We sell small flying toys for indoor play and want a beginner's quadcopter with a guard cage and a live camera view.
First flights end in walls, ceilings and floors, and broken propellers are our main cause of returns.

1. Flying level into a flat wall, or up into a flat ceiling, the guard must touch before any propeller does.
2. Overall size is at most 150 x 150 mm and 90 mm high. Flying mass is at most 60 g.
3. It runs on 3.7 V with a mean draw of 15 W, and flies for 0.09 hours (5.4 minutes) on a charge.
4. Total lift is at least 1.5 times the flying weight.
5. It holds its height without help from the pilot, who must be able to tell nose from tail in a dim room.
6. It sends live pictures of 640 x 480 pixels, at least 15 a second, to a phone over 2.4 GHz Wi-Fi. Control comes from our separate 2.4 GHz handset.
7. The user changes the battery by hand, without tools. The battery must fit our charger, which has two 1.0 mm round pins at 2.0 mm pitch.
8. A fall of 1.5 m onto a hard floor breaks nothing. A blocked propeller is shut off within 1 second.
9. We will sell several looks. A new look must not need a new body.
10. We need 100,000 a year.
11. The aircraft alone, without handset and charger, should cost us no more than US$12 in parts and labour.
12. We are a plastic toy maker. Our tools want housing walls of about 1 mm. Final assembly is by hand, and the line stocks one size of screw.

The designer's answer:

**What the brief asks of the airframe**

The energy for a flight is 15 W x 0.09 h = 1.35 Wh. I design for 50 g, so each rotor carries 12.5 g in hover and must reach about 19 g.

For the fall, I assume that the cage stops the aircraft in 10 mm. The mean force is then 0.49 N x 1500 / 10 = 74 N, or 150 times its weight.

**Lift from four small rotors**

1. *Motors.* Brushless motors would need four three-phase controllers, and geared brushed motors would need gears and a second shaft each. The cost aim rules out both. I take 7 x 20 mm coreless brushed motors with the propeller pressed on the 1 mm shaft. One transistor switches each motor.

2. *Propeller size.* I choose 51.4 mm on a 70 mm motor pitch.
   - A 45 mm propeller would have to hover at about 20,500 x (51.4/45)² = 26,700 rpm. That leaves too little of the motor's speed for climbing.
   - A 58 mm one would still fit the 150 mm outline. At equal lift it needs 13% more torque, and the cage grows with it.

3. *Torque.* I estimate 21 g of lift at 26,000 rpm and 0.9 mN m, which is the motor's working rating at 1.3 A. Hover at 20,500 rpm takes 0.9 x (20.5/26)² = 0.56 mN m. The 2.4 A limit allows 1.8 mN m for speeding up. The motor's own two bushes carry the rotor. Diagonal pairs turn alike, so yaw comes from speed differences.

4. *Motor seats.* Six ribs in each lower pod carry crush beads on a 6.8 mm circle, each of which the 7 mm can crushes by up to 0.1 mm. The upper pod closes 0.2 mm above it. Three windows above and three notches below let air past the can.

**A cage that is also the landing gear**

5. *Two crossed hoops.* Four rings round the rotors would take about 4 x 184 = 736 mm of strip, plus spokes and legs, and leave the top open. Two hoops take about 720 mm, cross over the top, and curl under to form four feet.

6. *Material and section.* The hoops are polypropylene, which bends far and springs back. The strip is 1.9 x 1.4 mm at the crown and 3.2 mm wide near the pods, where a push on the foot bends it most.

7. *Fixing.* Collars push up onto the pods and catch there, so no screws are spent. I estimate 12 N to fit a collar and 30 N to pull it off. A fall on the crown pulls at a mean of 74/4 = 18.5 N each if all four share it. A springy cage peaks at about twice the mean, or 37 N each, so the collars can come off. At the crown, a pin with two lugs enters the other hoop's eye and locks when the hoops are turned 60° to stand square.

**Two shells, and a separate face**

8. *Body.* A flat plate with bolted-on parts would leave motors and wires open. Two ABS shells meet at z = 30 mm and enclose both. Eight 1.4 x 5 screws from below join them, and four more of the same size hold the flight and Wi-Fi boards.

9. *Canopy.* A separate ABS canopy clips over a hatch in the upper shell. A new look changes only this piece. It also gives the upper board its headroom.

**A battery that a child can change**

10. *Cell.* A 0.38 Ah cell holds 3.7 x 0.38 = 1.41 Wh. At 30 C it gives 11.4 A. The worst draw is 4 x 2.4 + 0.45 = 10.1 A.

11. *Cartridge.* A loose pouch on a flying lead is cheaper, but its foil would be handled at every change. I enclose it in an ABS tray with a welded lid. Two ears run in tracks, and after 16 mm the cartridge drops out. A latch with a 33° ramp lets go at a pull of about 10 N, so there is no button. Its socket takes the charger's pins. The same pins stand on a small board in the nose, rated for 15 A peak. The socket lies 0.25 mm under the lid as it is laid in, because welding sinks the lid by 0.2 mm; with a gap of 0.1 mm the lid would press on the socket.

**Boards, signals and wires**

12. *Flight board.* It sits on the bay's roof with the controller, gyro, barometer, control radio and motor switches. Foam shields the barometer from rotor wash. The controller reads each motor's current and stops all four after 0.3 s at the limit.

13. *Wi-Fi board.* It stands 3 mm above on posts, and a 2 x 2 pin link feeds it. The camera compresses its own pictures, so 25 kB x 20 a second needs only 4 Mbit/s. A step-up converter keeps the video alive when the cell sags.

14. *Wires.* Motor leads rise inside the pods and are pressed into 0.92 mm slots that grip two 0.5 mm leads. They are soldered to the flight board's edge, as plugs would cost money and weight. The supply uses 22 AWG leads. The Wi-Fi antenna leaves at the seam, and the control aerial runs under the belly. Blue lights face forward and red ones aft.

**How each piece is made**

- Shells, canopy, bezel, tray and lid: injection moulded ABS with walls of about 1 mm. At 100,000 a year the tools pay for themselves. Windows lean 3° where the mould halves shut off, which avoids slides in the shells. The canopy and bezel need two slides each.
- Hoops: injection moulded PP, lying on their sides, with slides for the bores of the collars and of the lower hoop's eye. The collars' end faces fall away from the parting plane.
- Propellers: injection moulded PA6, one tool for each hand, with trailing edges 0.3 mm thick.
- Boards: 0.8 mm FR4, etched, placed and reflowed.
- Films and foams: die-cut PET and foam with adhesive.
- Bought: motors, cell, contacts, switch, camera, antenna, lights, link and screws.

**Order of assembly**

1. Lay the film and contact board in the lower shell, press in the motors, and glue in the lights.
2. Screw down the flight board and solder its leads from above.
3. Plug on the Wi-Fi board and screw it down.
4. Seat the camera in its bezel, lay in the antenna, and plug in ribbon and coax.
5. Clip the canopy to the upper shell, close the body, and drive eight screws.
6. Fill the tray, weld its lid, and slide the cartridge home.
7. Lock the hoops together, spring them onto the pods, and press on the propellers.

For service, propellers pull off and hoops unclip. A new motor needs the propellers off, eight screws out and two joints soldered.

**Check against the brief**

1. Guard first: met when level. The hoops stand about 6 mm outside the propellers at a flat wall, and the crown is far above them.
2. Size: met, at about 133 x 133 x 81.5 mm. Mass: 50 g by estimate, to be weighed.
3. Supply and flight time: 3.7 V met. The full charge gives 1.41/15 = 0.094 h; the 15 W draw and usable capacity are to be tested. Only 4% is in hand, too little for an ageing cell, so a larger one has to be worked out.
4. Lift: 4 x 21 / 50 = 1.7 by estimate, to be tested.
5. Height hold: to be tested. Nose and tail: coloured lights by design, to be tested in a dim room.
6. Video: 640 x 480 at 20 a second by design; both radio links are to be tested.
7. Battery: met for the charger's pins, with two 1.0 mm poles at 2.0 mm pitch. Easy change by hand isn't shown: the pull can reach 21 N, and the latch that must replace this one isn't drawn yet.
8. Fall: by the sums, latch and collars can let go. Both must change as told below, and the aircraft is then to be tested. Blocked propeller: 0.3 s by design, to be tested.
9. Looks: met by the canopy.
10. Volume: the moulded and reflowed pieces suit it.
11. Cost: not costed; parts and labour have to be added up against the US$12 before release. Brushed direct drive, clipped hoops and soldered leads serve it.
12. Walls and screws: met, with general housing walls of about 1 mm and one screw size.

Weak spots that must be cured before release; the model still has the open cage, without rotor guards, and the ramped latch, without the square catch:

- The cage is open between the hoops, so fingers and table corners can reach a propeller. Leaning 20 to 30° into a wall, the guard has no margin left, and a propeller can touch first. Each rotor needs a guard that keeps fingers, walls and table corners off its blades. It adds weight and hinders the air, so lift, flight time and cost have to be worked out again.
- A tail-first fall can throw the 13 g cartridge aft with a mean of about 19 N and a peak of about twice that, more than the 10 N or so at which its latch should let go. It may slide out. Friction also spreads the latch's pull from about 7 to 21 N. The ramp must give way to a square catch that the user presses free, so that a pull alone no longer opens it; its hold in a tail-first fall has to be tested. The barb lies out of a finger's reach, and the tongue's floor is only 3.6 mm long, too short to press; a longer tongue with a pad for the finger has to be worked out.
- In a fall on the crown, each collar's catch holds 30 N against a peak of about 37 N. The model still has its 45° back. It needs a steeper one, and the new hold and the force to unclip it have to be worked out.

design.py (build123d, millimetres) builds the pieces and their assembly, and ends with product, the parts list, where each made piece names the folder of its shop programs. Its other words: bodies: what moves as one, the first standing still; joins: how the copies of a body hold; joints: a tree, each at 0 in the pose drawn; after: joints that move first; holds_by: the pair that keeps a setting, or hand, or load; flexible: thin and springy; stops: copies that meet at the end of a range; cables: drawn only; order: each copy with the way it comes from, and how far; show: about six seconds of the product at work; limbs: a latch, tab or flap that bends as part of its piece; yearly: how many are made in a year; spec: the ratings, loads, sizes and flows of such a product; turn: leaves its place by turning; drives: what moves each axis; balances: it walks, flies, swims or balances. Part 1 of 2:

FILE: design.py
"""Mini caged FPV quadcopter. The nose points to +x; the four feet stand on z = 0."""

import math
from functools import cache

from build123d import *


# ---- Airframe ----
PITCH = 70  # motor to motor, both ways
WALL = 1.0
DRAFT, SHUT_OFF = 1, 3  # lean of walls, and of the windows where the mould halves meet
SEAM, DECK, UNDER = 30, 35, 26  # heights: where the shells meet, their top, the arms' underside
EDGE = 0.35  # broken edge round deck and underside
EGG_X, EGG_A, EGG_B, EGG_BLUNT = -3.9, 29.6, 20.3, 0.12  # canopy outline: middle, half length, half width, bluntness of the nose
ARM_ANGLE = 21.5
WAIST_R = 43  # bow between two arms, on their centre line
# Plan outlines: egg grown by, arm's outer edge, arm's inner edge, radius in the armpit
DECK_PLAN = (0.9, 3.0, 0.2, 3.4)
SEAM_PLAN = (1.8, 3.7, -2.9, 2.3)
UNDER_PLAN = (0.9, 2.9, -0.8, 3.3)
CANOPY_HIGH, CANOPY_FULL = 6.3, 2.1  # dome: height, and fullness (2 is an ellipse)
BELLY_DEEP, BELLY_FULL = 7.7, 2.5
NOSE_X, NOSE_SIDE = 28.8, 9.4  # camera block: front face, width and height
VENT_W, VENT_PITCH = 1.0, 2.4
TOP_VENT, LOW_VENT, EDGE_VENT = 12, 12.4, 13.5  # first slot of each row, from the motor along the arm
RIDGE_X, RIDGE_Y, RIDGE_HIGH, RIDGE_SPLAY = 5, 23.9, 0.3, 10  # trim ridges on the waist
DIMPLE_Y, DIMPLE_D = 25, 0.9  # in the middle ridge

# ---- Motor pods ----
POD_R, SHOULDER_R, SHOULDER_Z, SHOULDER_BLEND = 6.75, 6.4, 35.2, 0.4
CAP_R, CAP_Z, RING_R, RING_Z, MOUTH_R = 5.55, 39.9, 2.95, 40.3, 2.2
CUP_R, CUP_Z, SPIGOT_R, POD_FLOOR = 6.0, 24, 5.3, 17.5
WINDOW_W, WINDOW_Z = 3.5, 33.3
LUG_AT, LUG_W, LUG_TOP = 7.7, 3.4, 31.8
LUG_PIN, LUG_PLAY = 1.2, 0.35
KEY_R, KEY_W = 5.9, 3.0  # wire channel, which also keys the hoop's collar
STUD_AT, STUD_D, STUD_HIGH = 3.3, 3.3, 1.3
NOTCH_R, NOTCH_W, NOTCH_Z = 3.0, 2.6, 19.1

# ---- Motors and propellers ----
MOTOR_D, MOTOR_L, SHAFT_D, SHAFT_OUT = 7, 20, 1.0, 4.5  # 7 x 20 coreless motor
MOTOR_TOP = CAP_Z - WALL - 0.15
CRUSH = 0.1  # by which each bead in the pod is squeezed
BORE_D, BORE_FLAT = 1.06, 0.46  # the propeller grips its shaft by three flats
HUB_D, HUB_Z, HUB_L, HUB_VENT = 3.5, 39.7, 4.4, 0.4
BORE_L = MOTOR_TOP + SHAFT_OUT - HUB_Z  # the bore's floor stops on the shaft's end, with the hub 0.45 clear of the motor's bush
# Blade: radius, chord in plan, fall from leading to trailing edge, thickness, height of its middle over the hub's foot
BLADE = [(1.0, 2.4, 1.6, 1.0, 3.1), (3, 3.9, 2.2, 0.9, 3.0), (6, 5.3, 2.7, 0.8, 3.0), (10, 6.3, 2.6, 0.75, 3.1), (14, 6.6, 2.3, 0.75, 3.3),
         (18, 6.3, 1.9, 0.7, 3.5), (21, 5.6, 1.5, 0.65, 3.6), (23.4, 4.5, 1.1, 0.55, 3.7), (24.9, 3.1, 0.7, 0.45, 3.8), (25.7, 1.2, 0.3, 0.35, 3.8)]  # as thin as nylon fills
CAMBER, TRAILING_EDGE = 0.05, 0.3  # share of the chord, and thickness
# Rotors: name, signs of x and y, hand (1 turns anticlockwise seen from above), blade angle at rest
ROTORS = [("front right", 1, -1, 1, 25), ("rear left", -1, 1, 1, 48), ("front left", 1, 1, -1, -35), ("rear right", -1, -1, -1, -32)]

# ---- Guard hoops ----
# Centre line from the crown to the collar: distance from the middle, height, width, thickness
HOOP = [(0, 80.7, 1.9, 1.4), (20, 79.2, 1.9, 1.4), (35, 76.1, 1.9, 1.4), (49, 71.3, 2.0, 1.4), (60, 65.6, 2.0, 1.4), (70, 58.4, 2.1, 1.4),
        (80, 48.1, 2.2, 1.4), (87, 37.4, 2.3, 1.4), (91.2, 27, 2.4, 1.4), (92.4, 19, 2.5, 1.4), (91.3, 11.2, 2.6, 1.4), (88, 5.3, 2.7, 1.4),
        (83.5, 2.1, 2.8, 1.4), (78.5, 1.1, 2.9, 1.4), (73, 2.9, 3.0, 1.4), (68, 8.2, 3.1, 1.4), (64, 14.5, 3.2, 1.5), (60.5, 19.3, 3.2, 1.5),
        (57.5, 21.4, 3.2, 1.6), (55.3, 21.9, 3.2, 1.8)]
CROSS_DROP, CROSS_FADE = 1.5, 70  # the lower hoop dips by this at the crown, and no longer at that distance
EYE_D, CROSS_PIN = 4.4, 1.6
EYE_BORE = 1.56
BAYONET_L, BAYONET_W, BAYONET_PLAY, BAYONET_TURN = 2.3, 0.7, 0.15, 60  # the pin's two lugs, their play in the keyways and under the eye, and the turn that locks them
PAD_ROW, PAD_L, PAD_HIGH = 3, 7.5, 1.0  # block under the arc
FOOT_ROW, FOOT_L = 13, 5.5
COLLAR_R, COLLAR_H = 6.6, 4.4
NIB, NIB_W, NIB_Z = 0.35, 1.2, 22.75  # catch in each collar: it goes on with about 12 N, and its 45 degree back holds 30
NIB_LEAD, POD_LEAD, LEAD_SLOPE = 0.2, 0.45, 2  # depth of the lead-ins on the catch (what strips off its core) and on the pod; both rise 2 in 1

# ---- Screws: thread-forming, 1.4 x 5 ----
SCREW_D, SCREW_L, HEAD_D, HEAD_H = 1.4, 5, 2.7, 1.15
PILOT_D, CLEAR_D, BOSS_D, WELL_D = 1.1, 1.6, 2.9, 2.9
SCREW_SEAT = 28.3  # leaves two diameters of full thread in the upper boss
ARM_SCREW, WAIST_SCREW, NOSE_SCREW = (25.7, 31.6), (0, 25.2), (19.9, 10.1)
BOARD_SCREW, WIFI_SCREW = (-4.5, 14.3), (-17.6, 7.3)
SHELL_SCREWS = [(i * ARM_SCREW[0], j * ARM_SCREW[1]) for i in (1, -1) for j in (1, -1)] + [(x, j * y) for x, y in (WAIST_SCREW, NOSE_SCREW) for j in (1, -1)]
BOARD_SCREWS, WIFI_SCREWS = ([(x, j * y) for j in (1, -1)] for x, y in (BOARD_SCREW, WIFI_SCREW))
MOTOR_LEAD, LED_LEAD, SUPPLY_LEAD = 0.5, 0.4, 1.3  # over the insulation; the supply's is 22 AWG
CLIP_AT, CLIP_ACROSS, CLIP_W, CLIP_Z = 9.9, 2.08, 0.92, 29  # slot beside each arm screw that grips the motor's two leads

# ---- Battery bay and cartridge ----
BAY_FRONT, BAY_HALF, BAY_CORNER = 15.2, 11, 2
ROOF_REAR, ROOF_TOP = -25.5, SEAM + WALL
ROOF_GATE = (-21.7, 0)  # pin that takes the gate, behind both boards
ROOF_SLOT_X, ROOF_SLOT_L, ROOF_SLOT_W, ROOF_SLOT_PITCH = -1, 22, 2.6, 7.3
SLIDE_PLAY, BATTERY_TRAVEL = 0.2, 16
NOSE_PAD, NOSE_PAD_X = 0.15, (8, 13)  # pads under the roof that keep the latch from riding up
EAR_FRONT, EAR_L, EAR_OUT = -0.2, 5.6, 11.9
ENTRY_L, ENTRY_OUT = 7, 12.2  # notches by which the ears enter
TRAY_TOP, TRAY_FRONT = SEAM - SLIDE_PLAY, BAY_FRONT - 0.3
SILL_Z = 22.1
TAB_Y, TAB_W, TAB_OUT = 6.9, 3.4, 1.8
TONGUE_ROOT, TONGUE_W, TONGUE_TIP, SLIT_W = 11.3, 5, 18.8, 1.0
TONGUE_T, BARB, BARB_RAMP = 1.2, 0.7, 33  # thickness, depth behind the sill, and the slope by which a pull of about 10 N lifts it
GRIP_X, GRIP_PITCH, GRIP_W = 8.5, 1.2, 6
LID_PLAY, DIRECTOR = 0.05, 0.2  # play round the lid, and the height of its energy directors
WELD_RUNS = [(-28, EAR_FRONT - EAR_L), (EAR_FRONT, NOSE_PAD_X[0] - 1)]  # lengths of each side wall that the lid is welded on
# The pouch can swell by 0.6 under the welded lid, and by 0.6 more into the foam that it lies on: a sixth of its thickness
CELL_L, CELL_W, CELL_T, CELL_EDGE, CELL_X, CELL_Z = 31, 18, 7, 1.5, -4.6, 21
CELL_HEAD, CELL_HEAD_Z = (6, 16, 4), 2.6  # sealed end and protection board, aft, and their height over the pouch's underside
CELL_PAD, CELL_PAD_X, CELL_PAD_T = (20, 10), -1, 1.5
CELL_SHIELD, CELL_SHIELD_Z = (7, 5), 25.5  # film on the pouch's front end, between it and the socket's tags
SOCKET_Z, SOCKET_W, SOCKET_H, SOCKET_REAR, SOCKET_FRONT = 26.75, 5.8, 3.6, 12.9, 18.5  # its top stays 0.05 clear of the welded lid
SOCKET_FLANGE, SOCKET_PLAY = (0.9, 9.2), 0.04  # in its pocket
POLE_PITCH, POLE_D, POLE_TIP, FUNNEL_D = 2.0, 1.0, 0.3, 1.9  # two poles at 2.0 pitch; the funnels find the pins within 0.8, and the plays add up to 0.5

# ---- Canopy fixing ----
HATCH_REAR, HATCH_FRONT, HATCH_HALF = -23, 18, 11.5
HOOK_X, HOOK_W, HOOK_BARB, HOOK_Z = (-18.2, 15.6), 2.8, 0.35, 32.35
CANOPY_PIN_X, CANOPY_PIN = -26, 1.5

# ---- Camera, antennas, switch, lights ----
BEZEL_D, BEZEL_FRONT, LENS_D = 9.3, 32.2, 4.4
NECK_D, FLANGE_D, BARREL_D = 6.2, 7.1, 4.7
CAMERA_REAR, CAMERA_SIDE = 23.5, 6.5
RIBBON_IN = 3.3  # its end in the socket: 24 ways at 0.5 pitch, 12.5 wide
ANTENNA_ROOT, ANTENNA_YAW, ANTENNA_DROOP = (-16.8, 21.8, SEAM), 11, 8
SLEEVE_D, SLEEVE_L, SLEEVE_END_D, WHIP_L, WHIP_D = 4.9, 27.3, 3, 24, 0.7
STUB_D, STUB_L = 1.2, 8.5
AERIAL_Y, AERIAL_HOLE_X, AERIAL_BRIDGES = 14.7, 15.5, [(12, 20.75), (3.9, 19.75)]  # control aerial: bridges at x, with the wire's height
SWITCH_AT, SWITCH_WINDOW, SWITCH_TRAVEL = (2.6, -14.2), (5, 2.6), 2
SWITCH_L, SWITCH_W, SWITCH_H, SWITCH_LEVER, SWITCH_PITCH = 8.5, 3.7, 3.5, 9, 2.5  # the lever stands 0.8 proud of the belly
LED_AT, LED_ACROSS, LED_Z = 18.4, 0.45, 29.4
LED_W, LED_H, LED_DOME = 2.0, 2.5, 1.9  # T-3/4 package

# ---- Boards ----
PCB = 0.8
FLIGHT_REAR, FLIGHT_FRONT, FLIGHT_HALF, FLIGHT_CORNER, FLIGHT_Z = -15.5, 13.5, 16.8, 1.5, 31.6
FLIGHT_TOP = FLIGHT_Z + PCB
FLIGHT_RESTS = [(FLIGHT_REAR + 1.1, 7), (FLIGHT_REAR + 1.1, -7), (FLIGHT_FRONT - 0.6, 0)]
FOAM_T, FOAM_R, FOAM_PAD, FOAM_PAD_AT = 3, 0.5, (7, 8), (4.5, 0)
BAROMETER_AT, BAROMETER_FOAM, BAROMETER_FOAM_T = (-12.3, 0), 4, 2.5
WIFI_REAR, WIFI_FRONT, WIFI_HALF, WIFI_Z = -20, 12, 10, FLIGHT_TOP + FOAM_T
CONTACT_X, CONTACT_HALF, CONTACT_Z = 20.6, 7, (24.4, 33)
FILM_T, FILM_R, FILM_SIZE = 0.2, 1, (25, 19)
MOTOR_LANDS, LED_LANDS, LAND_Y = (7.2, 8.7), (11.7, 10.2), 15.5  # plus, minus, on top at the board's edge; mirrored to each arm
LINK_AT, LINK_PITCH, LINK_SOCKET_H = (-0.9, -8.2), 1.27, 2  # 2 x 2 board-to-board pair: supply, ground and the serial lines
SUPPLY_X, SUPPLY_Y, SUPPLY_Z = 11.4, 4.3, 31.4
AERIAL_PAD, COAX_SOCKET = (12.4, 13.3), (-10.4, -5.4)  # the latter is a U.FL socket on top of the Wi-Fi board
COAX_LANE, WAIST_LANE = 0.5, 6.2  # where the coax, and the leads of each arm, pass the waist

HALF = PITCH / 2
POD = Location((HALF, HALF, 0), (0, 0, 45))  # front left pod; x points outward along the diagonal
ARM = Location((HALF, HALF, 0), (0, 0, ARM_ANGLE))  # front left arm; -x runs toward the body
BOTTOM = (Align.CENTER, Align.CENTER, Align.MIN)
TOP = (Align.CENTER, Align.CENTER, Align.MAX)


# ======== Outlines and bodies that several pieces share ========

def egg_point(t, grow=0.0):
    return Vector(EGG_X + (EGG_A + grow) * math.cos(t), (EGG_B + grow) * math.sin(t) * (1 + EGG_BLUNT * math.cos(t)))


def egg_tangent(t, grow=0.0):
    return (egg_point(t + 1e-4, grow) - egg_point(t - 1e-4, grow)).normalized()


def egg(grow, z, size=1.0):
    """The body's outline at height z, shrunk toward the rotors' middle by size."""
    return Wire([Edge.make_spline([egg_point(k * math.pi / 10, grow) * size + Vector(0, 0, z) for k in range(20)], periodic=True)])


def dome(grow, z, high, full):
    """A dome on the egg at height z; a negative height hangs down."""
    turns = [math.radians(a) for a in (5, 14, 25, 37, 49, 61, 72, 83)]
    sizes = [(math.cos(a) ** (2 / full), math.sin(a) ** (2 / full)) for a in turns]
    (size_0, rise_0), rise_1 = sizes[0], sizes[-1][1]
    return Solid.make_loft([egg(grow, z + high * (rise - rise_0) / (rise_1 - rise_0), size / size_0) for size, rise in sizes])


def arm_point(along, across, z=0.0, sx=1, sy=1):
    """A point of an arm: along from the motor toward the body, across toward the outside."""
    p = (ARM * Pos(-along, across, z)).position
    return Vector(sx * p.X, sy * p.Y, p.Z)


def plan(z, grow, outer, inner, armpit):
    """The outline of body and arms at height z."""
    across = arm_point(0, 1) - arm_point(0, 0)
    corners = {}
    for sx in (1, -1):  # the armpit's arc touches the egg and the arm's inner edge
        normal, on_edge = Vector(sx * across.X, across.Y), arm_point(0, inner, 0, sx)
        near, far = math.acos(-EGG_X / EGG_A), math.pi / 2 - sx * 1.2
        for _ in range(40):
            t = (near + far) / 2
            centre = egg_point(t, grow) + egg_tangent(t, grow).cross(Vector(0, 0, 1)) * armpit
            near, far = (t, far) if (on_edge - centre).dot(normal) < armpit else (near, t)
        corners[sx] = (t, centre - Vector(sx * armpit, 0), centre + normal * armpit)
    bow = WAIST_R - outer
    bow_centre = Vector(0, HALF - HALF * math.tan(math.radians(ARM_ANGLE)) + WAIST_R / across.Y)
    with BuildLine() as line:
        for sx, (t, apex, touch) in corners.items():
            steps = [t * k / 6 if sx > 0 else math.pi + (t - math.pi) * k / 6 for k in range(-6, 7)]
            Spline([egg_point(s, grow) for s in steps], tangents=[egg_tangent(s, grow) * sx for s in (steps[0], steps[-1])])
            for sy in (1, -1):
                side = lambda p: Vector(p.X, sy * p.Y)
                ThreePointArc(side(egg_point(t, grow)), side(apex), side(touch))
                Polyline(side(touch), arm_point(0, inner, 0, sx, sy), arm_point(0, outer, 0, sx, sy), side(bow_centre - Vector(sx * across.X, across.Y) * bow))
        for sy in (1, -1):
            ThreePointArc(*[(k * across.X * bow, sy * (bow_centre.Y - (across.Y if k else 1) * bow)) for k in (-1, 0, 1)])
    return Wire(line.edges()).moved(Pos(0, 0, z))


def level(face_z, face_plan, z, inset=0.0):
    """The plan at height z of the wall that leans from the seam to deck or underside, moved in by inset."""
    f = (z - SEAM) / (face_z - SEAM)
    grow, outer, inner, armpit = (a + (b - a) * f for a, b in zip(SEAM_PLAN, face_plan))
    slant = math.hypot(1, (face_plan[2] - SEAM_PLAN[2]) / (face_z - SEAM))
    return plan(z, grow - inset * 1.02, outer - inset * 1.02, inner + inset * slant, armpit + inset)


@cache
def hull(face_z, face_plan):
    """Body and arms between the seam and the deck or underside."""
    way = math.copysign(1, face_z - SEAM)
    return Solid.make_loft([level(face_z, face_plan, SEAM), level(face_z, face_plan, face_z - way * EDGE), level(face_z, face_plan, face_z, EDGE * 0.7)], ruled=True)


@cache
def hull_room(face_z, face_plan):
    way = math.copysign(1, face_z - SEAM)
    return Solid.make_loft([level(face_z, face_plan, SEAM, WALL), level(face_z, face_plan, face_z - way * WALL, WALL)], ruled=True)


@cache
def belly():
    return dome(0.1, UNDER + 0.2, -BELLY_DEEP - 0.2, BELLY_FULL)


@cache
def belly_room():
    return dome(0.2 - WALL, UNDER + WALL + 0.1, -BELLY_DEEP - 0.1, BELLY_FULL + 0.2)


def block(x0, x1, y0, y1, z0, z1, taper=0.0, radius=0.0):
    """A block that stands on z0 and narrows toward z1, up or down."""
    with BuildPart() as part:
        with BuildSketch(Plane.XY.offset(z0)):
            with Locations(((x0 + x1) / 2, (y0 + y1) / 2)):
                RectangleRounded(abs(x1 - x0), abs(y1 - y0), radius) if radius else Rectangle(abs(x1 - x0), abs(y1 - y0))
        extrude(amount=z1 - z0, taper=taper)
    return part.part


def peg(x, y, d, z0, z1, taper=DRAFT):
    """A round boss or pin, d across at z0, that narrows toward z1."""
    return Solid.make_cone(d / 2, d / 2 - abs(z1 - z0) * math.tan(math.radians(taper)), abs(z1 - z0), Plane((x, y, z0), z_dir=(0, 0, z1 - z0)))


def four(shape):
    """A feature of the front left corner, in all four corners."""
    front = [shape, shape.mirror(Plane.XZ)]
    return front + [s.mirror(Plane.YZ) for s in front]


def both(shape):
    return [shape, shape.mirror(Plane.XZ)]


def oval(plane, wide, thick, full):
    """A rounded section: wide along the plane's x, thick along its y."""
    power = lambda v: math.copysign(abs(v) ** (2 / full), v)
    points = [(wide / 2 * power(round(math.cos(k * math.pi / 6), 9)), thick / 2 * power(round(math.sin(k * math.pi / 6), 9))) for k in range(12)]
    return Wire([Edge.make_spline([plane.from_local_coords(p) for p in points], periodic=True, parameters=list(range(13)))])


def nose_block(way, inset=0.0):
    half = NOSE_SIDE / 2 - inset
    return block(22 + inset, NOSE_X - inset, -half, half, SEAM, SEAM + way * half, DRAFT)


def seam_ports(way):
    """Half of the bezel's seat and of the antenna's notch."""
    with BuildPart() as ports:
        with Locations(Location((NOSE_X - 0.5, 0, SEAM), (0, 90, 0))):
            Cylinder(NECK_D / 2 + 0.05, 2)
        with Locations(Location(ANTENNA_ROOT, (0, 90, 0))):
            Cylinder(STUB_D / 2 + 0.03, STUB_L, align=BOTTOM)
        add(block(-30, NOSE_X + 0.45, -30, 30, SEAM, SEAM + way * 5, SHUT_OFF), mode=Mode.INTERSECT)
    return ports.part.solids()


def ridges(z, way, places):
    with BuildPart() as part:
        with BuildSketch(Plane.XY.offset(z - way * 0.2)):
            for x, long in places:
                with Locations((x, RIDGE_Y)):
                    SlotOverall(long, 1.1, rotation=90 - RIDGE_SPLAY * x / RIDGE_X)
            mirror(about=Plane.XZ)
        extrude(amount=way * (RIDGE_HIGH + 0.2), taper=25)
    return part.part.solids()


def vents(first, count, near, far, z0, z1):
    """A row of slots across each arm."""
    with BuildPart() as part:
        with BuildSketch(Plane.XY.offset(z0)):
            with Locations(ARM), Locations(*[(-first - k * VENT_PITCH, (near + far) / 2) for k in range(count)]):
                SlotOverall(far - near, VENT_W, rotation=90)
        extrude(amount=z1 - z0)
    return [s for slot in part.part.solids() for s in four(slot)]


def lug(z, edge):
    with BuildPart() as part:
        with BuildSketch(Plane.XY.offset(SEAM)):
            with Locations((LUG_AT - 1.5, 0)):
                SlotCenterToCenter(3, LUG_W)
        extrude(amount=z - SEAM, taper=DRAFT)
        fillet(part.faces().sort_by(Axis.Z)[-1 if z > SEAM else 0].edges(), edge)
    return part.part


# ======== Upper shell: a solid outside, less its room ========

def pod_windows():
    return [Rot(0, 0, a) * block(4, 7, -WINDOW_W / 2, WINDOW_W / 2, WINDOW_Z, SHOULDER_Z + 0.1) for a in (60, 180, 300)]


@cache
def upper_outside():
    with BuildPart() as pod:
        with BuildSketch(Plane.XZ) as side:
            with BuildLine():
                RadiusArc((POD_R, SEAM), (SHOULDER_R, SHOULDER_Z), -60)
                Polyline((SHOULDER_R, SHOULDER_Z), (CAP_R, SHOULDER_Z), (CAP_R - 0.1, CAP_Z), (RING_R, CAP_Z), (RING_R - 0.1, RING_Z), (0, RING_Z), (0, SEAM), (POD_R, SEAM))
            make_face()
            fillet(side.vertices().filter_by_position(Axis.Y, CAP_Z - 0.01, CAP_Z + 0.01).sort_by(Axis.X)[-1], 1.2)
            fillet(side.vertices().filter_by_position(Axis.Y, SHOULDER_Z - 0.01, SHOULDER_Z + 0.01).sort_by(Axis.X)[-1], SHOULDER_BLEND)
        revolve(axis=Axis.Z)
        add(lug(LUG_TOP, 0.8))
    with BuildPart() as shell:
        add(hull(DECK, DECK_PLAN))
        add(four(POD * pod.part))
        add(nose_block(1))
        add(ridges(DECK, 1, [(x, 4.8) for x in (-RIDGE_X, 0, RIDGE_X)]))
        add(both(peg(0, DIMPLE_Y, DIMPLE_D, DECK + RIDGE_HIGH + 0.05, DECK, 35)), mode=Mode.SUBTRACT)
        add([s for window in pod_windows() for s in four(POD * window)], mode=Mode.SUBTRACT)
        add(vents(TOP_VENT, 3, -1.0, 1.4, SEAM + 1, DECK + 1), mode=Mode.SUBTRACT)
        add(block(HATCH_REAR, HATCH_FRONT, -HATCH_HALF, HATCH_HALF, DECK - 2, DECK + 1, radius=1), mode=Mode.SUBTRACT)
        with Locations((CANOPY_PIN_X, 0, DECK)):
            Hole(CANOPY_PIN / 2 + 0.05, 2)
    return shell.part


@cache
def upper_room():
    inside, ceiling = CAP_R - WALL, CAP_Z - WALL + 0.05
    with BuildPart() as pod:
        with BuildSketch(Plane.XZ):
            Polygon((0, SEAM), (POD_R - WALL + 0.03, SEAM), (CAP_R + 0.13, WINDOW_Z - 0.2), (SHOULDER_R - WALL, SHOULDER_Z - WALL), (inside, SHOULDER_Z - WALL),
                    (inside - 0.1, ceiling - 0.35), (inside - 0.4, ceiling), (MOUTH_R + 0.05, ceiling), (MOUTH_R, RING_Z + 0.5), (0, RING_Z + 0.5), align=None)
        revolve(axis=Axis.Z)
        add([window & peg(0, 0, 2 * CAP_R + 0.24, WINDOW_Z - 0.1, SHOULDER_Z + 0.2, SHUT_OFF) for window in pod_windows()])
        with BuildSketch(Plane.XZ):  # rib that centres the motor, with a lead-in
            Polygon((MOTOR_D / 2 + 0.04, CAP_Z), (MOTOR_D / 2 + 0.08, SHOULDER_Z + 0.4), (inside + 0.1, SHOULDER_Z - 0.8), (inside + 0.1, CAP_Z), align=None)
        rib = extrude(amount=WALL / 2, both=True, mode=Mode.PRIVATE)
        with PolarLocations(0, 3):
            add(rib, mode=Mode.SUBTRACT)
    with BuildPart() as room:
        add(hull_room(DECK, DECK_PLAN))
        add(four(POD * pod.part))
        add(nose_block(1, WALL))
        add(seam_ports(1))
        add([peg(x, y, BOSS_D + 0.15, DECK, SEAM) for x, y in SHELL_SCREWS], mode=Mode.SUBTRACT)
        with BuildPart(mode=Mode.PRIVATE) as pilot:
            with BuildSketch(Plane.XZ):
                tip = SCREW_SEAT + SCREW_L
                Polygon((0, SEAM), (PILOT_D / 2 + 0.2, SEAM), (PILOT_D / 2, SEAM + 0.2), (PILOT_D / 2, tip + 0.1), (0.15, tip + 0.6), (0, tip + 0.6), align=None)
            revolve(axis=Axis.Z)
        with Locations(*SHELL_SCREWS):
            add(pilot.part)
        add(both(block(CONTACT_X - 1, CONTACT_X + 1.8, 5.4, 6.3, DECK, CONTACT_Z[1] + 0.25)), mode=Mode.SUBTRACT)  # hold the contact board down
        for x in HOOK_X:  # lips for the canopy's hooks
            add(both(block(x - HOOK_W / 2, x + HOOK_W / 2, HATCH_HALF, HATCH_HALF + WALL, DECK, HOOK_Z + 0.15)), mode=Mode.SUBTRACT)
    return room.part


@cache
def lug_pins():
    with BuildPart() as pin:
        with Locations((LUG_AT, 0, SEAM)):
            Cylinder(LUG_PIN / 2, 2, align=TOP)
        chamfer(pin.edges().group_by(Axis.Z)[0], 0.3)
    return four(POD * pin.part)


def make_upper_shell():
    with BuildPart() as shell:
        add(upper_outside())
        add(upper_room(), mode=Mode.SUBTRACT)
        add(lug_pins())
    return shell.part


# ======== Lower shell ========

ENTRY_REAR = EAR_FRONT - EAR_L - BATTERY_TRAVEL
EAR_Z = TRAY_TOP - WALL
LEDGE_Z = EAR_Z - 0.05


def bay(grow, z):
    """The battery bay from below the belly up to z; it opens downward and aft."""
    flare = (SEAM - 16) * math.tan(math.radians(0.6))
    return block(-45, BAY_FRONT + grow + flare, -BAY_HALF - grow - flare, BAY_HALF + grow + flare, 16, z, 0.6, BAY_CORNER + grow)


def bay_ports():
    """Openings that run up through the roof's edge: tracks for the ears, and windows for tabs, latch and socket."""
    with BuildPart() as track:
        with BuildSketch(Plane.YZ.offset(ENTRY_REAR + 0.5)):
            Polygon((BAY_HALF - 0.1, LEDGE_Z), (13.4, LEDGE_Z), (13.4, ROOF_TOP + 0.1), (BAY_HALF - 0.4, ROOF_TOP + 0.1), align=None)
        extrude(amount=EAR_FRONT + 0.05 - ENTRY_REAR - 0.5)
    windows = []
    for y0, y1 in ((-TAB_Y - 1.85, 3.15), (TAB_Y - 1.85, TAB_Y + 1.85)):
        with BuildPart() as window:
            for z, rear, more in ((SILL_Z, BAY_FRONT - 0.05, 0), (ROOF_TOP + 0.1, BAY_FRONT - 0.6, 0.42)):
                with BuildSketch(Plane.XY.offset(z)):
                    Polygon((rear, y0 - more), (BAY_FRONT + 1.5, y0 - more), (BAY_FRONT + 1.5, y1 + more), (rear, y1 + more), align=None)
            loft(ruled=True)
        windows.append(window.part)
    return both(track.part) + windows


@cache
def lower_outside():
    with BuildPart() as pod:
        with BuildSketch(Plane.XZ):
            with BuildLine():
                RadiusArc((POD_R, SEAM), (CUP_R, CUP_Z), 30)
                Polyline((CUP_R, CUP_Z), (SPIGOT_R + 0.05, CUP_Z), (SPIGOT_R - 0.04, POD_FLOOR + 0.4), (SPIGOT_R - 0.3, POD_FLOOR), (0, POD_FLOOR), (0, SEAM), (POD_R, SEAM))
            make_face()
        revolve(axis=Axis.Z)
        add(lug(CUP_Z + 0.1, 0.3))
        add(block(-KEY_R, -4, -KEY_W / 2, KEY_W / 2, CUP_Z + 0.5, POD_FLOOR + 0.1, 0.6, 0.6))
        ball = (STUD_D ** 2 / 4 + STUD_HIGH ** 2) / (2 * STUD_HIGH)
        with Locations((0, 0, POD_FLOOR - STUD_HIGH + ball)), PolarLocations(STUD_AT, 3, 60):
            Sphere(ball)
        add([Rot(0, 0, a) * block(NOTCH_R, 6, -NOTCH_W / 2, NOTCH_W / 2, POD_FLOOR - 0.1, NOTCH_Z, 3) for a in (0, 120, 240)], mode=Mode.SUBTRACT)
        with BuildSketch(Plane.XZ):  # ramp for the collar's catch, in the roof of the outer notch
            foot, past = SPIGOT_R - POD_LEAD - 0.05, SPIGOT_R + 0.1
            Polygon((foot, NOTCH_Z - 0.1), (past, NOTCH_Z - 0.1), (past, NOTCH_Z - 0.1 + (past - foot) * LEAD_SLOPE), align=None)
        extrude(amount=NIB_W / 2 + 0.35, both=True, mode=Mode.SUBTRACT)
    with BuildPart() as shell:
        add(hull(UNDER, UNDER_PLAN))
        add(belly())
        add(four(POD * pod.part))
        add(nose_block(-1))
        add(ridges(UNDER, -1, [(-RIDGE_X, 4.4), (RIDGE_X, 4.4), (-7.7, 1.8)]))
        for x, z in AERIAL_BRIDGES:
            with BuildSketch(Plane.YZ.offset(x)):
                with Locations((AERIAL_Y, z + 0.8)):
                    SlotCenterToCenter(1.6, 2.8, rotation=90)
            extrude(amount=1.3, both=True)
        add(bay(0, SEAM + 1), mode=Mode.SUBTRACT)
        add(both(block(ENTRY_REAR - 0.12, ENTRY_REAR + ENTRY_L, 9, ENTRY_OUT + 0.12, 18, SEAM + 1, 0.6, 0.7)), mode=Mode.SUBTRACT)
        with BuildSketch(Plane.XZ.offset(-BAY_HALF - 0.2)):  # pad with a ramp, over the tray's rim
            rear, front = NOSE_PAD_X
            Polygon((rear, SEAM), (rear + 2, SEAM - NOSE_PAD), (front, SEAM - NOSE_PAD), (front, SEAM), align=None)
        add(both(extrude(amount=WALL + 0.2, dir=(0, -1, 0), mode=Mode.PRIVATE)))
        add(vents(LOW_VENT, 4, -1.6, 0.8, UNDER - 1, UNDER + 3), mode=Mode.SUBTRACT)
        add(vents(EDGE_VENT, 4, 1.8, 4.5, UNDER - 1, UNDER + 1.5), mode=Mode.SUBTRACT)
        add([peg(x, y, WELL_D + 0.2, 18, SCREW_SEAT, 0.6) for x, y in SHELL_SCREWS], mode=Mode.SUBTRACT)
        with Locations((*SWITCH_AT, 21)):
            Box(*SWITCH_WINDOW, 5, mode=Mode.SUBTRACT)
        with Locations((AERIAL_HOLE_X, AERIAL_Y, 23)):
            Cylinder(0.7, 6, mode=Mode.SUBTRACT)
    return shell.part


@cache
def lower_room():
    inside, floor, seat = SPIGOT_R - WALL, POD_FLOOR + WALL, MOTOR_TOP - MOTOR_L
    with BuildPart() as pod:
        with BuildSketch(Plane.XZ):
            Polygon((0, floor), (inside - 0.04, floor), (inside + 0.04, CUP_Z + WALL), (CUP_R - WALL + 0.2, CUP_Z + WALL), (POD_R - WALL - 0.2, UNDER + 1.5), (POD_R - WALL, SEAM), (0, SEAM), align=None)
        revolve(axis=Axis.Z)
        with BuildPart(mode=Mode.SUBTRACT):  # six ribs with a seat, a lead-in and a crush bead
            with PolarLocations(0, 6, 30):
                add(block(2.6, 5.9, -0.6, 0.6, floor - 0.1, UNDER + 1.3, 0.6))
            with BuildSketch(Plane.XZ):
                Polygon((0, seat), (MOTOR_D / 2 + 0.05, seat), (MOTOR_D / 2 + 0.13, UNDER + 0.8), (MOTOR_D / 2 + 0.5, UNDER + 1.7), (0, UNDER + 1.7), align=None)
            revolve(axis=Axis.Z, mode=Mode.SUBTRACT)
            with PolarLocations(MOTOR_D / 2 - CRUSH + 0.4, 6, 30):
                add(peg(0, 0, 0.8, seat - 0.1, seat + 4.5, 1.8))
        add(block(-KEY_R + WALL - 0.1, -1, -0.7, 0.7, CUP_Z + 1.2, floor - 0.4, 0.6))  # channel for the leads
        add(block(3.5, POD_R - WALL, -NIB_W / 2 - 0.45, NIB_W / 2 + 0.45, SEAM, NIB_Z - 0.1, SHUT_OFF))  # window for the collar's catch
        add(peg(LUG_AT, 0, LUG_PIN + LUG_PLAY, SEAM, CUP_Z + 1.1, 0.5))
    with BuildPart() as room:
        add(hull_room(UNDER, UNDER_PLAN))
        add(belly_room())
        add(four(POD * pod.part))
        add(nose_block(-1, WALL))
        add(block(ANTENNA_ROOT[0], ANTENNA_ROOT[0] + STUB_L - 0.5, ANTENNA_ROOT[1] - 1.6, ANTENNA_ROOT[1] + 1.6, UNDER, SEAM + 0.5, DRAFT), mode=Mode.SUBTRACT)  # bed for the coax
        add(seam_ports(-1))
        add(bay(WALL, SEAM + 1), mode=Mode.SUBTRACT)
        add(both(block(ENTRY_REAR - WALL - 0.2, ENTRY_REAR + ENTRY_L + WALL, 9, ENTRY_OUT + WALL + 0.12, 18, SEAM + 1, 0.6)), mode=Mode.SUBTRACT)
        add(both(block(-34, ROOF_REAR - 1, 9, 16, 18, SEAM + 1, 0.6)), mode=Mode.SUBTRACT)
        add([port & block(-50, 50, -50, 50, 0, SEAM) for port in bay_ports()])
        # Bosses, slots and seats
        add([peg(x, y, WELL_D + 2 * WALL + 0.2, 19, SEAM - 0.4, 0.6) for x, y in SHELL_SCREWS], mode=Mode.SUBTRACT)
        add([peg(x, y, BOSS_D + 0.6, SCREW_SEAT, SEAM + 0.5) for x, y in SHELL_SCREWS], mode=Mode.SUBTRACT)
        add(four(ARM * block(-CLIP_AT - 0.9, -CLIP_AT + 0.9, 1.3, SEAM_PLAN[1] - 0.5, SCREW_SEAT, SEAM + 0.5, DRAFT)), mode=Mode.SUBTRACT)
        add(four(ARM * block(-CLIP_AT - 2.3, -CLIP_AT + 2.3, CLIP_ACROSS - CLIP_W / 2, CLIP_ACROSS + CLIP_W / 2, SEAM, CLIP_Z, DRAFT)))
        add([peg(x, y, CLEAR_D + 0.05, SEAM, SCREW_SEAT - 0.2, 0.5) for x, y in SHELL_SCREWS])
        add([peg(x, y, BOSS_D + 0.3, 19, SEAM, 0.6) for x, y in BOARD_SCREWS], mode=Mode.SUBTRACT)
        add(both(block(BOARD_SCREW[0] - 1.1, BOARD_SCREW[0] + 1.1, BAY_HALF + 0.5, BOARD_SCREW[1], 19, LEDGE_Z - 0.3, 0.6)), mode=Mode.SUBTRACT)
        add([peg(x, y, PILOT_D, SEAM, FLIGHT_TOP - SCREW_L - 0.8, 0.5) for x, y in BOARD_SCREWS])
        add(both(block(CONTACT_X - 1.2, CONTACT_X + PCB + 1.2, CONTACT_HALF - 1.1, CONTACT_HALF + 2, 20, SCREW_SEAT + 0.6, 0.6)), mode=Mode.SUBTRACT)
        add(block(CONTACT_X - 0.15, CONTACT_X + PCB + 0.15, -CONTACT_HALF - 0.2, CONTACT_HALF + 0.2, SEAM, CONTACT_Z[0], 0.5))
        add(block(CAMERA_REAR + 0.8, CAMERA_REAR + 1.7, -2.5, 2.5, 22, SEAM - CAMERA_SIDE / 2 - 0.05), mode=Mode.SUBTRACT)
        with BuildPart(mode=Mode.PRIVATE) as saddle:
            add(block(-LED_AT - WALL / 2, -LED_AT + WALL / 2, -2.2, 3.1, UNDER + 0.5, LED_Z - 0.3))
            with Locations((-LED_AT, LED_ACROSS, LED_Z)):
                Box(2, LED_W + 0.2, LED_H + 0.04, mode=Mode.SUBTRACT)
        add(four(ARM * saddle.part), mode=Mode.SUBTRACT)
        for x, z in AERIAL_BRIDGES:  # the tunnels under the aerial's bridges open inward
            tunnel = block(x - 2.2, x + 2.2, AERIAL_Y - 0.66, AERIAL_Y + 0.66, z + 4, z - 0.45, SHUT_OFF)
            add(tunnel.fillet(0.35, tunnel.edges().group_by(Axis.Z)[0].filter_by(Axis.X)))
    return room.part


@cache
def bay_roof():
    """What stands above the seam: the bay's roof and the posts of both boards."""
    with BuildPart() as roof:
        add(block(ROOF_REAR, BAY_FRONT + WALL - 0.02, -BAY_HALF - WALL + 0.02, BAY_HALF + WALL - 0.02, SEAM, ROOF_TOP, DRAFT, BAY_CORNER + WALL))
        with BuildSketch(Plane.XY.offset(SEAM)):
            with Locations((ROOF_SLOT_X, 0)), GridLocations(0, ROOF_SLOT_PITCH, 1, 3):
                SlotOverall(ROOF_SLOT_L, ROOF_SLOT_W)
        extrude(amount=WALL, mode=Mode.SUBTRACT)
        add(bay_ports(), mode=Mode.SUBTRACT)
        add([peg(x, y, 1.4, ROOF_TOP, FLIGHT_Z, 5) for x, y in FLIGHT_RESTS])
        add(peg(*ROOF_GATE, 1.8, ROOF_TOP, WIFI_Z - 0.05, 2))
        add([peg(x, y, BOSS_D, SEAM, FLIGHT_Z) for x, y in BOARD_SCREWS])
        with Locations(*[(x, y, FLIGHT_Z) for x, y in BOARD_SCREWS]):
            CounterSinkHole(PILOT_D / 2, PILOT_D / 2 + 0.2, FLIGHT_Z - SEAM, 90)
        add([peg(x, y, BOSS_D + 0.15, ROOF_TOP, WIFI_Z) for x, y in WIFI_SCREWS])
        with Locations(*[(x, y, WIFI_Z) for x, y in WIFI_SCREWS]):
            CounterSinkHole(PILOT_D / 2, PILOT_D / 2 + 0.2, SCREW_L - PCB + 0.5, 90)
    return roof.part


def make_lower_shell():
    with BuildPart() as shell:
        add(lower_outside())
        add(lower_room(), mode=Mode.SUBTRACT)
        add(bay_roof())
    return shell.part


# ======== Canopy and bezel ========

@cache
def canopy_outside():
    return dome(0, DECK, CANOPY_HIGH, CANOPY_FULL)


@cache
def canopy_fittings():
    """Four hooks that catch under the hatch's lips, and a locating pin."""
    y, under = HATCH_HALF - 0.05, HOOK_Z
    tip = y + HOOK_BARB + 0.05
    with BuildPart() as fittings:
        for x in HOOK_X:
            with BuildSketch(Plane.YZ.offset(x)):
                Polygon((y - WALL, under - 1.1), (y - 0.2, under - 1.1), (tip, under - 0.2), (tip, under), (y, under), (y, DECK), (tip, DECK),
                        (tip + 0.06, DECK + CANOPY_HIGH), (y - WALL - 0.12, DECK + CANOPY_HIGH), align=None)
            extrude(amount=HOOK_W / 2, both=True)
        mirror(about=Plane.XZ)
        add(peg(CANOPY_PIN_X, 0, CANOPY_PIN + 0.1, DECK + CANOPY_HIGH, DECK - 1.2, 0.6))
    return fittings.part


@cache
def canopy_room():
    with BuildPart() as room:
        add(dome(-WALL, DECK - 0.2, CANOPY_HIGH - WALL + 0.2, CANOPY_FULL))
        add(canopy_fittings(), mode=Mode.SUBTRACT)
    return room.part


def make_canopy():
    with BuildPart() as canopy:
        add(canopy_outside())
        add(canopy_room(), mode=Mode.SUBTRACT)
        add(canopy_fittings() & block(-50, 50, -50, 50, SEAM, DECK + 1))
    return canopy.part


BEZEL_GROOVE = -WALL - 0.15


def make_camera_bezel():
    """Axis along z, from the nose block's face; its flange is shut in behind that wall."""
    front, groove = BEZEL_FRONT - NOSE_X, BEZEL_GROOVE
    with BuildPart() as bezel:
        with BuildSketch(Plane.XZ) as side:
            Polygon((BARREL_D / 2 + 0.04, groove - WALL), (FLANGE_D / 2, groove - WALL), (FLANGE_D / 2, groove), (NECK_D / 2, groove), (NECK_D / 2, 0.05),
                    (BEZEL_D / 2, 0.1), (BEZEL_D / 2 - 0.06, front), (LENS_D / 2, front), (LENS_D / 2, front - WALL), (BARREL_D / 2, front - WALL), align=None)
            fillet(side.vertices().group_by(Axis.Y)[-1].sort_by(Axis.X)[-1], 0.5)
        revolve(axis=Axis.Z)
    return bezel.part


# ======== Battery cartridge ========

TRAY_HALF = BAY_HALF - SLIDE_PLAY
LID_Z = TRAY_TOP - WALL
REBATE_Z = LID_Z - DIRECTOR
CELL_REAR, CELL_FRONT = CELL_X - CELL_L / 2, CELL_X + CELL_L / 2


def tray_block(inset):
    return block(-45, TRAY_FRONT - inset, -TRAY_HALF + inset, TRAY_HALF - inset, TRAY_TOP, 17, 0.6, BAY_CORNER - inset - 0.2)


@cache
def tray_outside():
    with BuildPart() as grip:
        with BuildSketch(Plane.XY.offset(17)):
            with Locations(*[(GRIP_X + k * GRIP_PITCH, 0) for k in range(3)]):
                SlotOverall(GRIP_W, 0.6, rotation=90)
            Polygon((GRIP_X - 1, GRIP_W / 2 - 0.4), (GRIP_X - 3.8, 0), (GRIP_X - 1, 0.4 - GRIP_W / 2), align=None)
        extrude(amount=3)
        add(Pos(0, 0, -0.25) * belly(), mode=Mode.INTERSECT)
    with BuildPart() as tray:
        add(hull(UNDER, UNDER_PLAN))
        add(belly())
        add(tray_block(0), mode=Mode.INTERSECT)
        add(grip.part)
        add(both(block(EAR_FRONT - EAR_L, EAR_FRONT, TRAY_HALF - 0.5, EAR_OUT, EAR_Z, TRAY_TOP)))
        add(both(block(TRAY_FRONT - 1.7, TRAY_FRONT + TAB_OUT, TAB_Y - TAB_W / 2, TAB_Y + TAB_W / 2, TRAY_TOP, SILL_Z + 0.1, 0.6, 1.4)))
        catch, under = BAY_FRONT + WALL + 0.05, SILL_Z + 0.1
        crest = catch + (BARB + 0.1) / math.tan(math.radians(BARB_RAMP))
        with BuildSketch(Plane.XZ):  # latch tongue with its barb
            Polygon((TRAY_FRONT - 0.6, under), (catch, under), (crest, SILL_Z - BARB), (crest + 0.15, SILL_Z - BARB), (TONGUE_TIP, under + 0.1),
                    (TONGUE_TIP, under + TONGUE_T), (TRAY_FRONT - 0.6, under + TONGUE_T), align=None)
        extrude(amount=TONGUE_W / 2, both=True)
    return tray.part

@cache
def tray_room():
    gap, seat = TONGUE_W / 2 + SLIT_W, SOCKET_Z - SOCKET_H / 2 - 0.02
    thick, half = SOCKET_FLANGE[0] + SOCKET_PLAY, SOCKET_FLANGE[1] / 2 + SOCKET_PLAY
    with BuildPart() as room:
        add(hull_room(UNDER, UNDER_PLAN))
        add(belly_room())
        add(tray_block(WALL), mode=Mode.INTERSECT)
        for rear, front in WELD_RUNS:  # seats for the lid's wings
            add(both(block(rear, front, TRAY_HALF - WALL - 0.3, TRAY_HALF + 0.3, TRAY_TOP, REBATE_Z, SHUT_OFF)))
        # A flat bed for the cell's foam, a rib that stops the pouch aft, and the pocket for the socket's flange
        add(block(-30, TONGUE_ROOT, -12, 12, 18, CELL_Z - CELL_PAD_T), mode=Mode.SUBTRACT)
        add(block(CELL_REAR - 1.2, CELL_REAR - 0.2, -12, 12, 19, CELL_Z + CELL_HEAD_Z - 0.3, 0.5), mode=Mode.SUBTRACT)
        add(both(block(CELL_FRONT + 0.3, TRAY_FRONT, gap + 0.25, half + WALL + 0.1, 19, SOCKET_Z + 0.25, 0.5)), mode=Mode.SUBTRACT)
        add(block(SOCKET_REAR - 0.02, SOCKET_REAR + thick - 0.02, -half, half, seat, SOCKET_Z + 0.5, -0.5))
        add(block(TRAY_FRONT - TONGUE_T - 0.15, TRAY_FRONT, -gap + 0.5, gap - 0.5, 19, SILL_Z + TONGUE_T + 0.5, 0.5), mode=Mode.SUBTRACT)  # the tongue's upright
        add(block(SOCKET_REAR + 0.1, TONGUE_TIP + 1, -gap - 0.55, gap + 0.55, TRAY_TOP, SILL_Z + 0.1 + TONGUE_T, SHUT_OFF))
        with BuildSketch(Plane.XY.offset(SILL_Z + TONGUE_T + 0.2)):
            with Locations(((TONGUE_ROOT + TONGUE_TIP + 0.5) / 2, 0)), GridLocations(0, TONGUE_W + SLIT_W - 0.04, 1, 2):
                SlotOverall(TONGUE_TIP + 0.5 - TONGUE_ROOT, SLIT_W + 0.35)
        extrude(amount=-5.2, taper=SHUT_OFF)
    return room.part


def make_battery_tray():
    with BuildPart() as tray:
        add(tray_outside())
        add(tray_room(), mode=Mode.SUBTRACT)
    return tray.part


def make_battery_lid():
    """Lies inside the tray's rim, with four wings on its side walls. The energy directors are drawn whole; welding melts them and sinks the lid."""
    inset, middle = WALL + LID_PLAY, TRAY_HALF - WALL / 2
    with BuildPart() as lid:
        with BuildSketch(Plane.XY.offset(LID_Z)):
            add(Face(egg(SEAM_PLAN[0] - 0.3 - inset, 0)))
            with Locations((TRAY_FRONT - inset, 0)):
                RectangleRounded(60, 2 * (TRAY_HALF - inset), BAY_CORNER - inset, align=(Align.MAX, Align.CENTER), mode=Mode.INTERSECT)
            for rear, front in WELD_RUNS:
                with Locations(((rear + front) / 2, 0)):
                    RectangleRounded(front - rear - 0.3, 2 * (TRAY_HALF - LID_PLAY), 0.3)
        extrude(amount=WALL, dir=(0, 0, 1))
        for rear, front in WELD_RUNS:
            with BuildSketch(Plane.YZ.offset(rear + 0.5)):
                Polygon((middle - 0.03, REBATE_Z), (middle + 0.03, REBATE_Z), (middle + DIRECTOR, LID_Z), (middle - DIRECTOR, LID_Z), align=None)
                mirror(about=Plane.YZ)
            extrude(amount=front - rear - 1)
    return lid.part


# ======== Hoops: in the xz plane ========

COLLAR_AT = HALF * math.sqrt(2)


def hoop_rows(drop):
    return [(x, z - drop * math.cos(math.pi / 2 * x / CROSS_FADE) ** 2 * (z > 50 and x < CROSS_FADE), wide, thick) for x, z, wide, thick in HOOP]


def collar_bore(z0, z1):
    """The seat on the pod's spigot, with the keyway and the catch."""
    with BuildPart() as bore:
        with BuildSketch(Plane.XY.offset(z0)):
            with Locations((COLLAR_AT, 0)):
                Circle(SPIGOT_R + 0.02)
                with Locations((-KEY_R + 0.95, 0)):
                    RectangleRounded(2, KEY_W + 0.1, 0.5)
        extrude(amount=z1 - z0)
        with BuildSketch(Plane.XZ):
            x = COLLAR_AT + SPIGOT_R
            Polygon((x + 0.1, NIB_Z - 0.1), (x + 0.1, z1), (x - NIB + NIB_LEAD, z1), (x - NIB + NIB_LEAD, CUP_Z - 0.03), (x - NIB, CUP_Z - 0.03 - NIB_LEAD * LEAD_SLOPE),
                    (x - NIB, NIB_Z + NIB), align=None)
        extrude(amount=NIB_W / 2, both=True, mode=Mode.SUBTRACT)
    return bore.part


def eye_bore(z0, z1):
    """The pin's seat, with two keyways that pass its lugs before the hoops are turned square to each other."""
    with BuildPart() as bore:
        with BuildSketch(Plane.XY.offset(z0)):
            Circle(EYE_BORE / 2)
            RectangleRounded(BAYONET_L + 2 * BAYONET_PLAY, BAYONET_W + 2 * BAYONET_PLAY, 0.3, rotation=90 - BAYONET_TURN)
        extrude(amount=z1 - z0)
    return bore.part


def hoop(drop):
    rows = hoop_rows(drop)
    rows = [(-x, *rest) for x, *rest in rows[:0:-1]] + rows
    path = Edge.make_spline([(x, 0, z) for x, z, *_ in rows], parameters=(runs := [sum(math.dist(a[:2], b[:2]) for a, b in zip(rows[:k], rows[1:])) for k in range(len(rows))]))
    curve = path.geom_adaptor()
    point = lambda run: Vector(curve.Value(run))
    planes = [Plane(point(run), x_dir=(0, 1, 0), z_dir=point(run + 0.01) - point(run - 0.01)) for run in runs]
    with BuildPart() as end:  # collar; both faces fall away from the parting
        with BuildSketch(Plane.XY.offset(CUP_Z - COLLAR_H)):
            with Locations((COLLAR_AT, 0)):
                Circle(COLLAR_R)
                with Locations((-COLLAR_R + 0.9, 0)):
                    Trapezoid(5.4, 3, 75, rotation=90)
        extrude(amount=COLLAR_H)
        with BuildSketch(Plane.YZ):
            Polygon((0, CUP_Z - COLLAR_H + 0.02), (8, CUP_Z - COLLAR_H + 0.12), (8, CUP_Z - 0.12), (0, CUP_Z - 0.02), (-8, CUP_Z - 0.12), (-8, CUP_Z - COLLAR_H + 0.12), align=None)
        extrude(amount=2 * COLLAR_AT, mode=Mode.INTERSECT)
    crown = len(HOOP) - 1
    with BuildPart() as pads:
        with Locations(planes[crown + PAD_ROW].location), Locations((0, -PAD_HIGH / 2 - 0.35, 0)):
            Box(1.5, PAD_HIGH + 0.7, PAD_L)
        with Locations((HOOP[FOOT_ROW][0], 0, 0)):
            Box(FOOT_L, 2, 1.3, align=BOTTOM)
    with BuildPart() as part:
        add(Solid.make_loft([oval(plane, wide, thick, 3) for plane, (_, _, wide, thick) in zip(planes, rows)]))
        for shape, mode in ((end.part, Mode.ADD), (pads.part, Mode.ADD), (collar_bore(CUP_Z - COLLAR_H - 1, CUP_Z + 1), Mode.SUBTRACT)):
            add([shape, shape.mirror(Plane.YZ)], mode=mode)
    return part.part


def make_upper_hoop():
    z, thick = HOOP[0][1], HOOP[0][3]
    with BuildPart() as part:
        add(hoop(0))
        with BuildSketch(Plane.XY.offset(z - CROSS_DROP / 2)):
            Ellipse(2.8, 1.4)
        extrude(amount=CROSS_DROP / 2 + thick / 2 + 0.1)
        under = z - 1.5 * CROSS_DROP
        tip, lead_in = (CROSS_PIN / 2 - 0.3, under - 1.1), under - 0.55
        with BuildSketch(Plane.XZ):  # pin
            Polygon((0, z), (0, tip[1]), tip, (CROSS_PIN / 2, lead_in), (CROSS_PIN / 2, z), align=None)
        revolve(axis=Axis.Z)
        with BuildSketch(Plane.XZ):  # lugs that lock under the eye
            Polygon((0, under - BAYONET_PLAY), (0, tip[1]), tip, (BAYONET_L / 2, lead_in - 0.2), (BAYONET_L / 2, under - BAYONET_PLAY), align=None)
            mirror(about=Plane.YZ)
        extrude(amount=BAYONET_W / 2, both=True)
    return part.part


def make_lower_hoop():
    with BuildPart() as part:
        add(hoop(CROSS_DROP))
        with Locations((0, 0, HOOP[0][1] - CROSS_DROP)):
            Cylinder(EYE_D / 2, CROSS_DROP)
        add(eye_bore(HOOP[0][1] - 2 * CROSS_DROP, HOOP[0][1]), mode=Mode.SUBTRACT)
    return part.part


# ======== Propellers ========

def shaft_bore():
    with BuildPart() as bore:
        with BuildSketch():
            Circle(BORE_D / 2)
            RegularPolygon(BORE_FLAT, 3, major_radius=False, mode=Mode.INTERSECT)
        extrude(amount=BORE_L)
        Cone(BORE_D / 2 + 0.15, 0.3, 0.4, align=BOTTOM)  # lead-in
        Cylinder(HUB_VENT / 2, HUB_L, align=BOTTOM)
    return bore.part


def mean_line(hand, r, chord, fall, z, u):
    """A point of a section's cambered middle; u runs from 0 at its nose to 1 at its trailing edge."""
    return Vector(r, 0, z) + Vector(0, -hand * chord, -fall) * (u - 0.5) + Vector(0, -hand * fall, chord) * CAMBER * (4 * u * (1 - u) - 0.6)


def aerofoil(hand, r, chord, fall, thick, z):
    """A cambered section with a round nose, thickest at a third of its chord, and a thin trailing edge."""
    up = Vector(0, -hand * fall, chord).normalized()
    half = lambda u: (thick - TRAILING_EDGE / 3) * 1.3 * math.sqrt(u) * (1 - u) + TRAILING_EDGE / 2 * u
    points = [mean_line(hand, r, chord, fall, z, u := (k / 7) ** 2) + up * math.copysign(half(u), k) for k in range(-7, 8)]
    return Wire([Edge.make_spline(points, parameters=list(range(15))), Edge.make_line(points[-1], points[0])])


def propeller(hand):
    with BuildPart() as prop:
        Cone(HUB_D / 2 - 0.04, HUB_D / 2, HUB_L, align=BOTTOM)
        with PolarLocations(0, 2):
            add(Solid.make_loft([aerofoil(hand, *row) for row in BLADE]))
        add(shaft_bore(), mode=Mode.SUBTRACT)
    return prop.part


def make_propeller_ccw():
    return propeller(1)


def make_propeller_cw():
    return propeller(-1)


# ======== Boards and die-cut pieces ========

def make_flight_board():
    """The plated holes for leads come with the layout."""
    with BuildPart() as board:
        with BuildSketch():
            with Locations(((FLIGHT_FRONT + FLIGHT_REAR) / 2, 0)):
                RectangleRounded(FLIGHT_FRONT - FLIGHT_REAR, 2 * FLIGHT_HALF, FLIGHT_CORNER)
            with Locations(*BOARD_SCREWS):
                Circle(CLEAR_D / 2, mode=Mode.SUBTRACT)
            with Locations(SWITCH_AT), GridLocations(SWITCH_PITCH, 0, 3, 1):
                Circle(0.45, mode=Mode.SUBTRACT)
        extrude(amount=PCB)
    return board.part


def make_wifi_board():
    with BuildPart() as board:
        with BuildSketch():
            with Locations(((WIFI_FRONT + WIFI_REAR) / 2, 0)):
                RectangleRounded(WIFI_FRONT - WIFI_REAR, 2 * WIFI_HALF, 1)
            with Locations(*WIFI_SCREWS):
                Circle(CLEAR_D / 2, mode=Mode.SUBTRACT)
        extrude(amount=PCB)
    return board.part


def make_contact_board():
    """Its origin lies between the plug's poles; y points up in the product."""
    with BuildPart() as board:
        with BuildSketch():
            with Locations((0, sum(CONTACT_Z) / 2 - SOCKET_Z)):
                RectangleRounded(2 * CONTACT_HALF, CONTACT_Z[1] - CONTACT_Z[0], 0.5)
            with GridLocations(POLE_PITCH, 0, 2, 1):
                Circle(POLE_D / 2 + 0.1, mode=Mode.SUBTRACT)
        extrude(amount=PCB)
    return board.part


def die_cut(long, wide, thick, radius):
    with BuildPart() as part:
        with BuildSketch():
            RectangleRounded(long, wide, radius)
        extrude(amount=thick)
    return part.part


def make_foam_pad():
    return die_cut(*FOAM_PAD, FOAM_T, FOAM_R)


def make_cell_pad():
    return die_cut(*CELL_PAD, CELL_PAD_T, FOAM_R)


def make_barometer_foam():
    return die_cut(BAROMETER_FOAM, BAROMETER_FOAM, BAROMETER_FOAM_T, FOAM_R)


def make_cell_shield():
    return die_cut(*CELL_SHIELD, FILM_T, FILM_R)


def make_insulating_film():
    return die_cut(*FILM_SIZE, FILM_T, FILM_R)


# ======== Bought parts ========

def make_motor_can():
    """The front face lies on z = 0."""
    with BuildPart() as can:
        Cylinder(MOTOR_D / 2, MOTOR_L, align=TOP)
        fillet(can.edges().group_by(Axis.Z)[-1], 0.4)
        Cylinder(1.25, 0.5, align=BOTTOM)  # front bush
        with Locations((0, 0, -MOTOR_L)):
            Cylinder(MOTOR_D / 2 - 0.5, 0.8, mode=Mode.SUBTRACT)  # the brush cap lies inside the rim
        with Locations((0, 0, 0.5)):
            Hole(SHAFT_D / 2 + 0.03, MOTOR_L - 1.5)
        with Locations((0, 0, -2)):
            Cylinder(MOTOR_D / 2 - 0.4, 14, align=TOP, mode=Mode.SUBTRACT)  # room for the winding
    return can.part


def make_motor_rotor():
    """Shaft and ironless winding; the magnet inside it is left out."""
    with BuildPart() as rotor:
        with Locations((0, 0, SHAFT_OUT)):
            Cylinder(SHAFT_D / 2, SHAFT_OUT + MOTOR_L - 2, align=TOP)
        chamfer(rotor.edges().group_by(Axis.Z)[-1], 0.1)
        with Locations((0, 0, -2.2)):
            Cylinder(MOTOR_D / 2 - 0.55, 13.6, align=TOP)
    return rotor.part


def make_screw():
    with BuildPart() as screw:
        with BuildSketch(Plane.XZ) as side:
            Polygon((0, -SCREW_L), (0.45, -SCREW_L), (SCREW_D / 2, 0.5 - SCREW_L), (SCREW_D / 2, 0), (HEAD_D / 2, 0), (HEAD_D / 2, HEAD_H), (0, HEAD_H), align=None)
            fillet(side.vertices().group_by(Axis.Y)[-1].sort_by(Axis.X)[-1], 0.5)
        revolve(axis=Axis.Z)
        with BuildSketch(Plane.XY.offset(HEAD_H)):
            Rectangle(1.5, 0.35)
            Rectangle(0.35, 1.5)
        extrude(amount=-0.7, mode=Mode.SUBTRACT)
    return screw.part


def make_cell():
    with BuildPart() as cell:
        Box(CELL_L, CELL_W, CELL_T, align=BOTTOM)
        fillet(cell.edges(), CELL_EDGE)
        long, wide, thick = CELL_HEAD
        add(block(-CELL_L / 2 - long, -CELL_L / 2 + CELL_EDGE + 1, -wide / 2, wide / 2, CELL_HEAD_Z, CELL_HEAD_Z + thick, radius=1))
    return cell.part


def make_battery_socket():
    """Its poles lie along x, from its flange's rear face."""
    long, along = SOCKET_FRONT - SOCKET_REAR, (Align.MIN, Align.CENTER, Align.CENTER)
    with BuildPart() as socket:
        Box(*SOCKET_FLANGE, SOCKET_H, align=along)
        chamfer(socket.edges().group_by(Axis.Z)[0].filter_by(Axis.X), 0.3)
        Box(long, SOCKET_W, SOCKET_H, align=along)
        chamfer(socket.faces().sort_by(Axis.X)[-1].edges(), 0.4)
        with Locations(Plane.YZ.offset(long)), GridLocations(POLE_PITCH, 0, 2, 1):
            CounterSinkHole(POLE_D / 2 + 0.02, FUNNEL_D / 2, 4.5, 70)
        with Locations((-0.9, 0, 0)), GridLocations(0, POLE_PITCH, 1, 2):  # solder tags
            Box(0.9, 0.3, 1.2, align=along)
    return socket.part


def make_battery_plug():
    """Two round pins in a strip, on the contact board's face at z = 0."""
    with BuildPart() as plug:
        Box(2 * POLE_PITCH, 2, 2, align=BOTTOM)
        with Locations((0, 0, -PCB - 0.8)), GridLocations(POLE_PITCH, 0, 2, 1):
            Cylinder(POLE_D / 2, 7.4, align=BOTTOM)
        chamfer(plug.edges().group_by(Axis.Z)[-1], (POLE_D - POLE_TIP) / 2)
    return plug.part


def make_link_socket():
    """Stands on the flight board at z = 0."""
    with BuildPart() as socket:
        Box(3, 3, LINK_SOCKET_H, align=BOTTOM)
        with GridLocations(0, LINK_PITCH, 1, 2):  # solder feet
            Box(4.5, 0.4, 0.15, align=BOTTOM)
        with Locations((0, 0, LINK_SOCKET_H)), GridLocations(LINK_PITCH, LINK_PITCH, 2, 2):
            CounterSinkHole(0.19, 0.55, LINK_SOCKET_H - 0.2, 90)  # the contact springs press on the 0.4 pins
    return socket.part
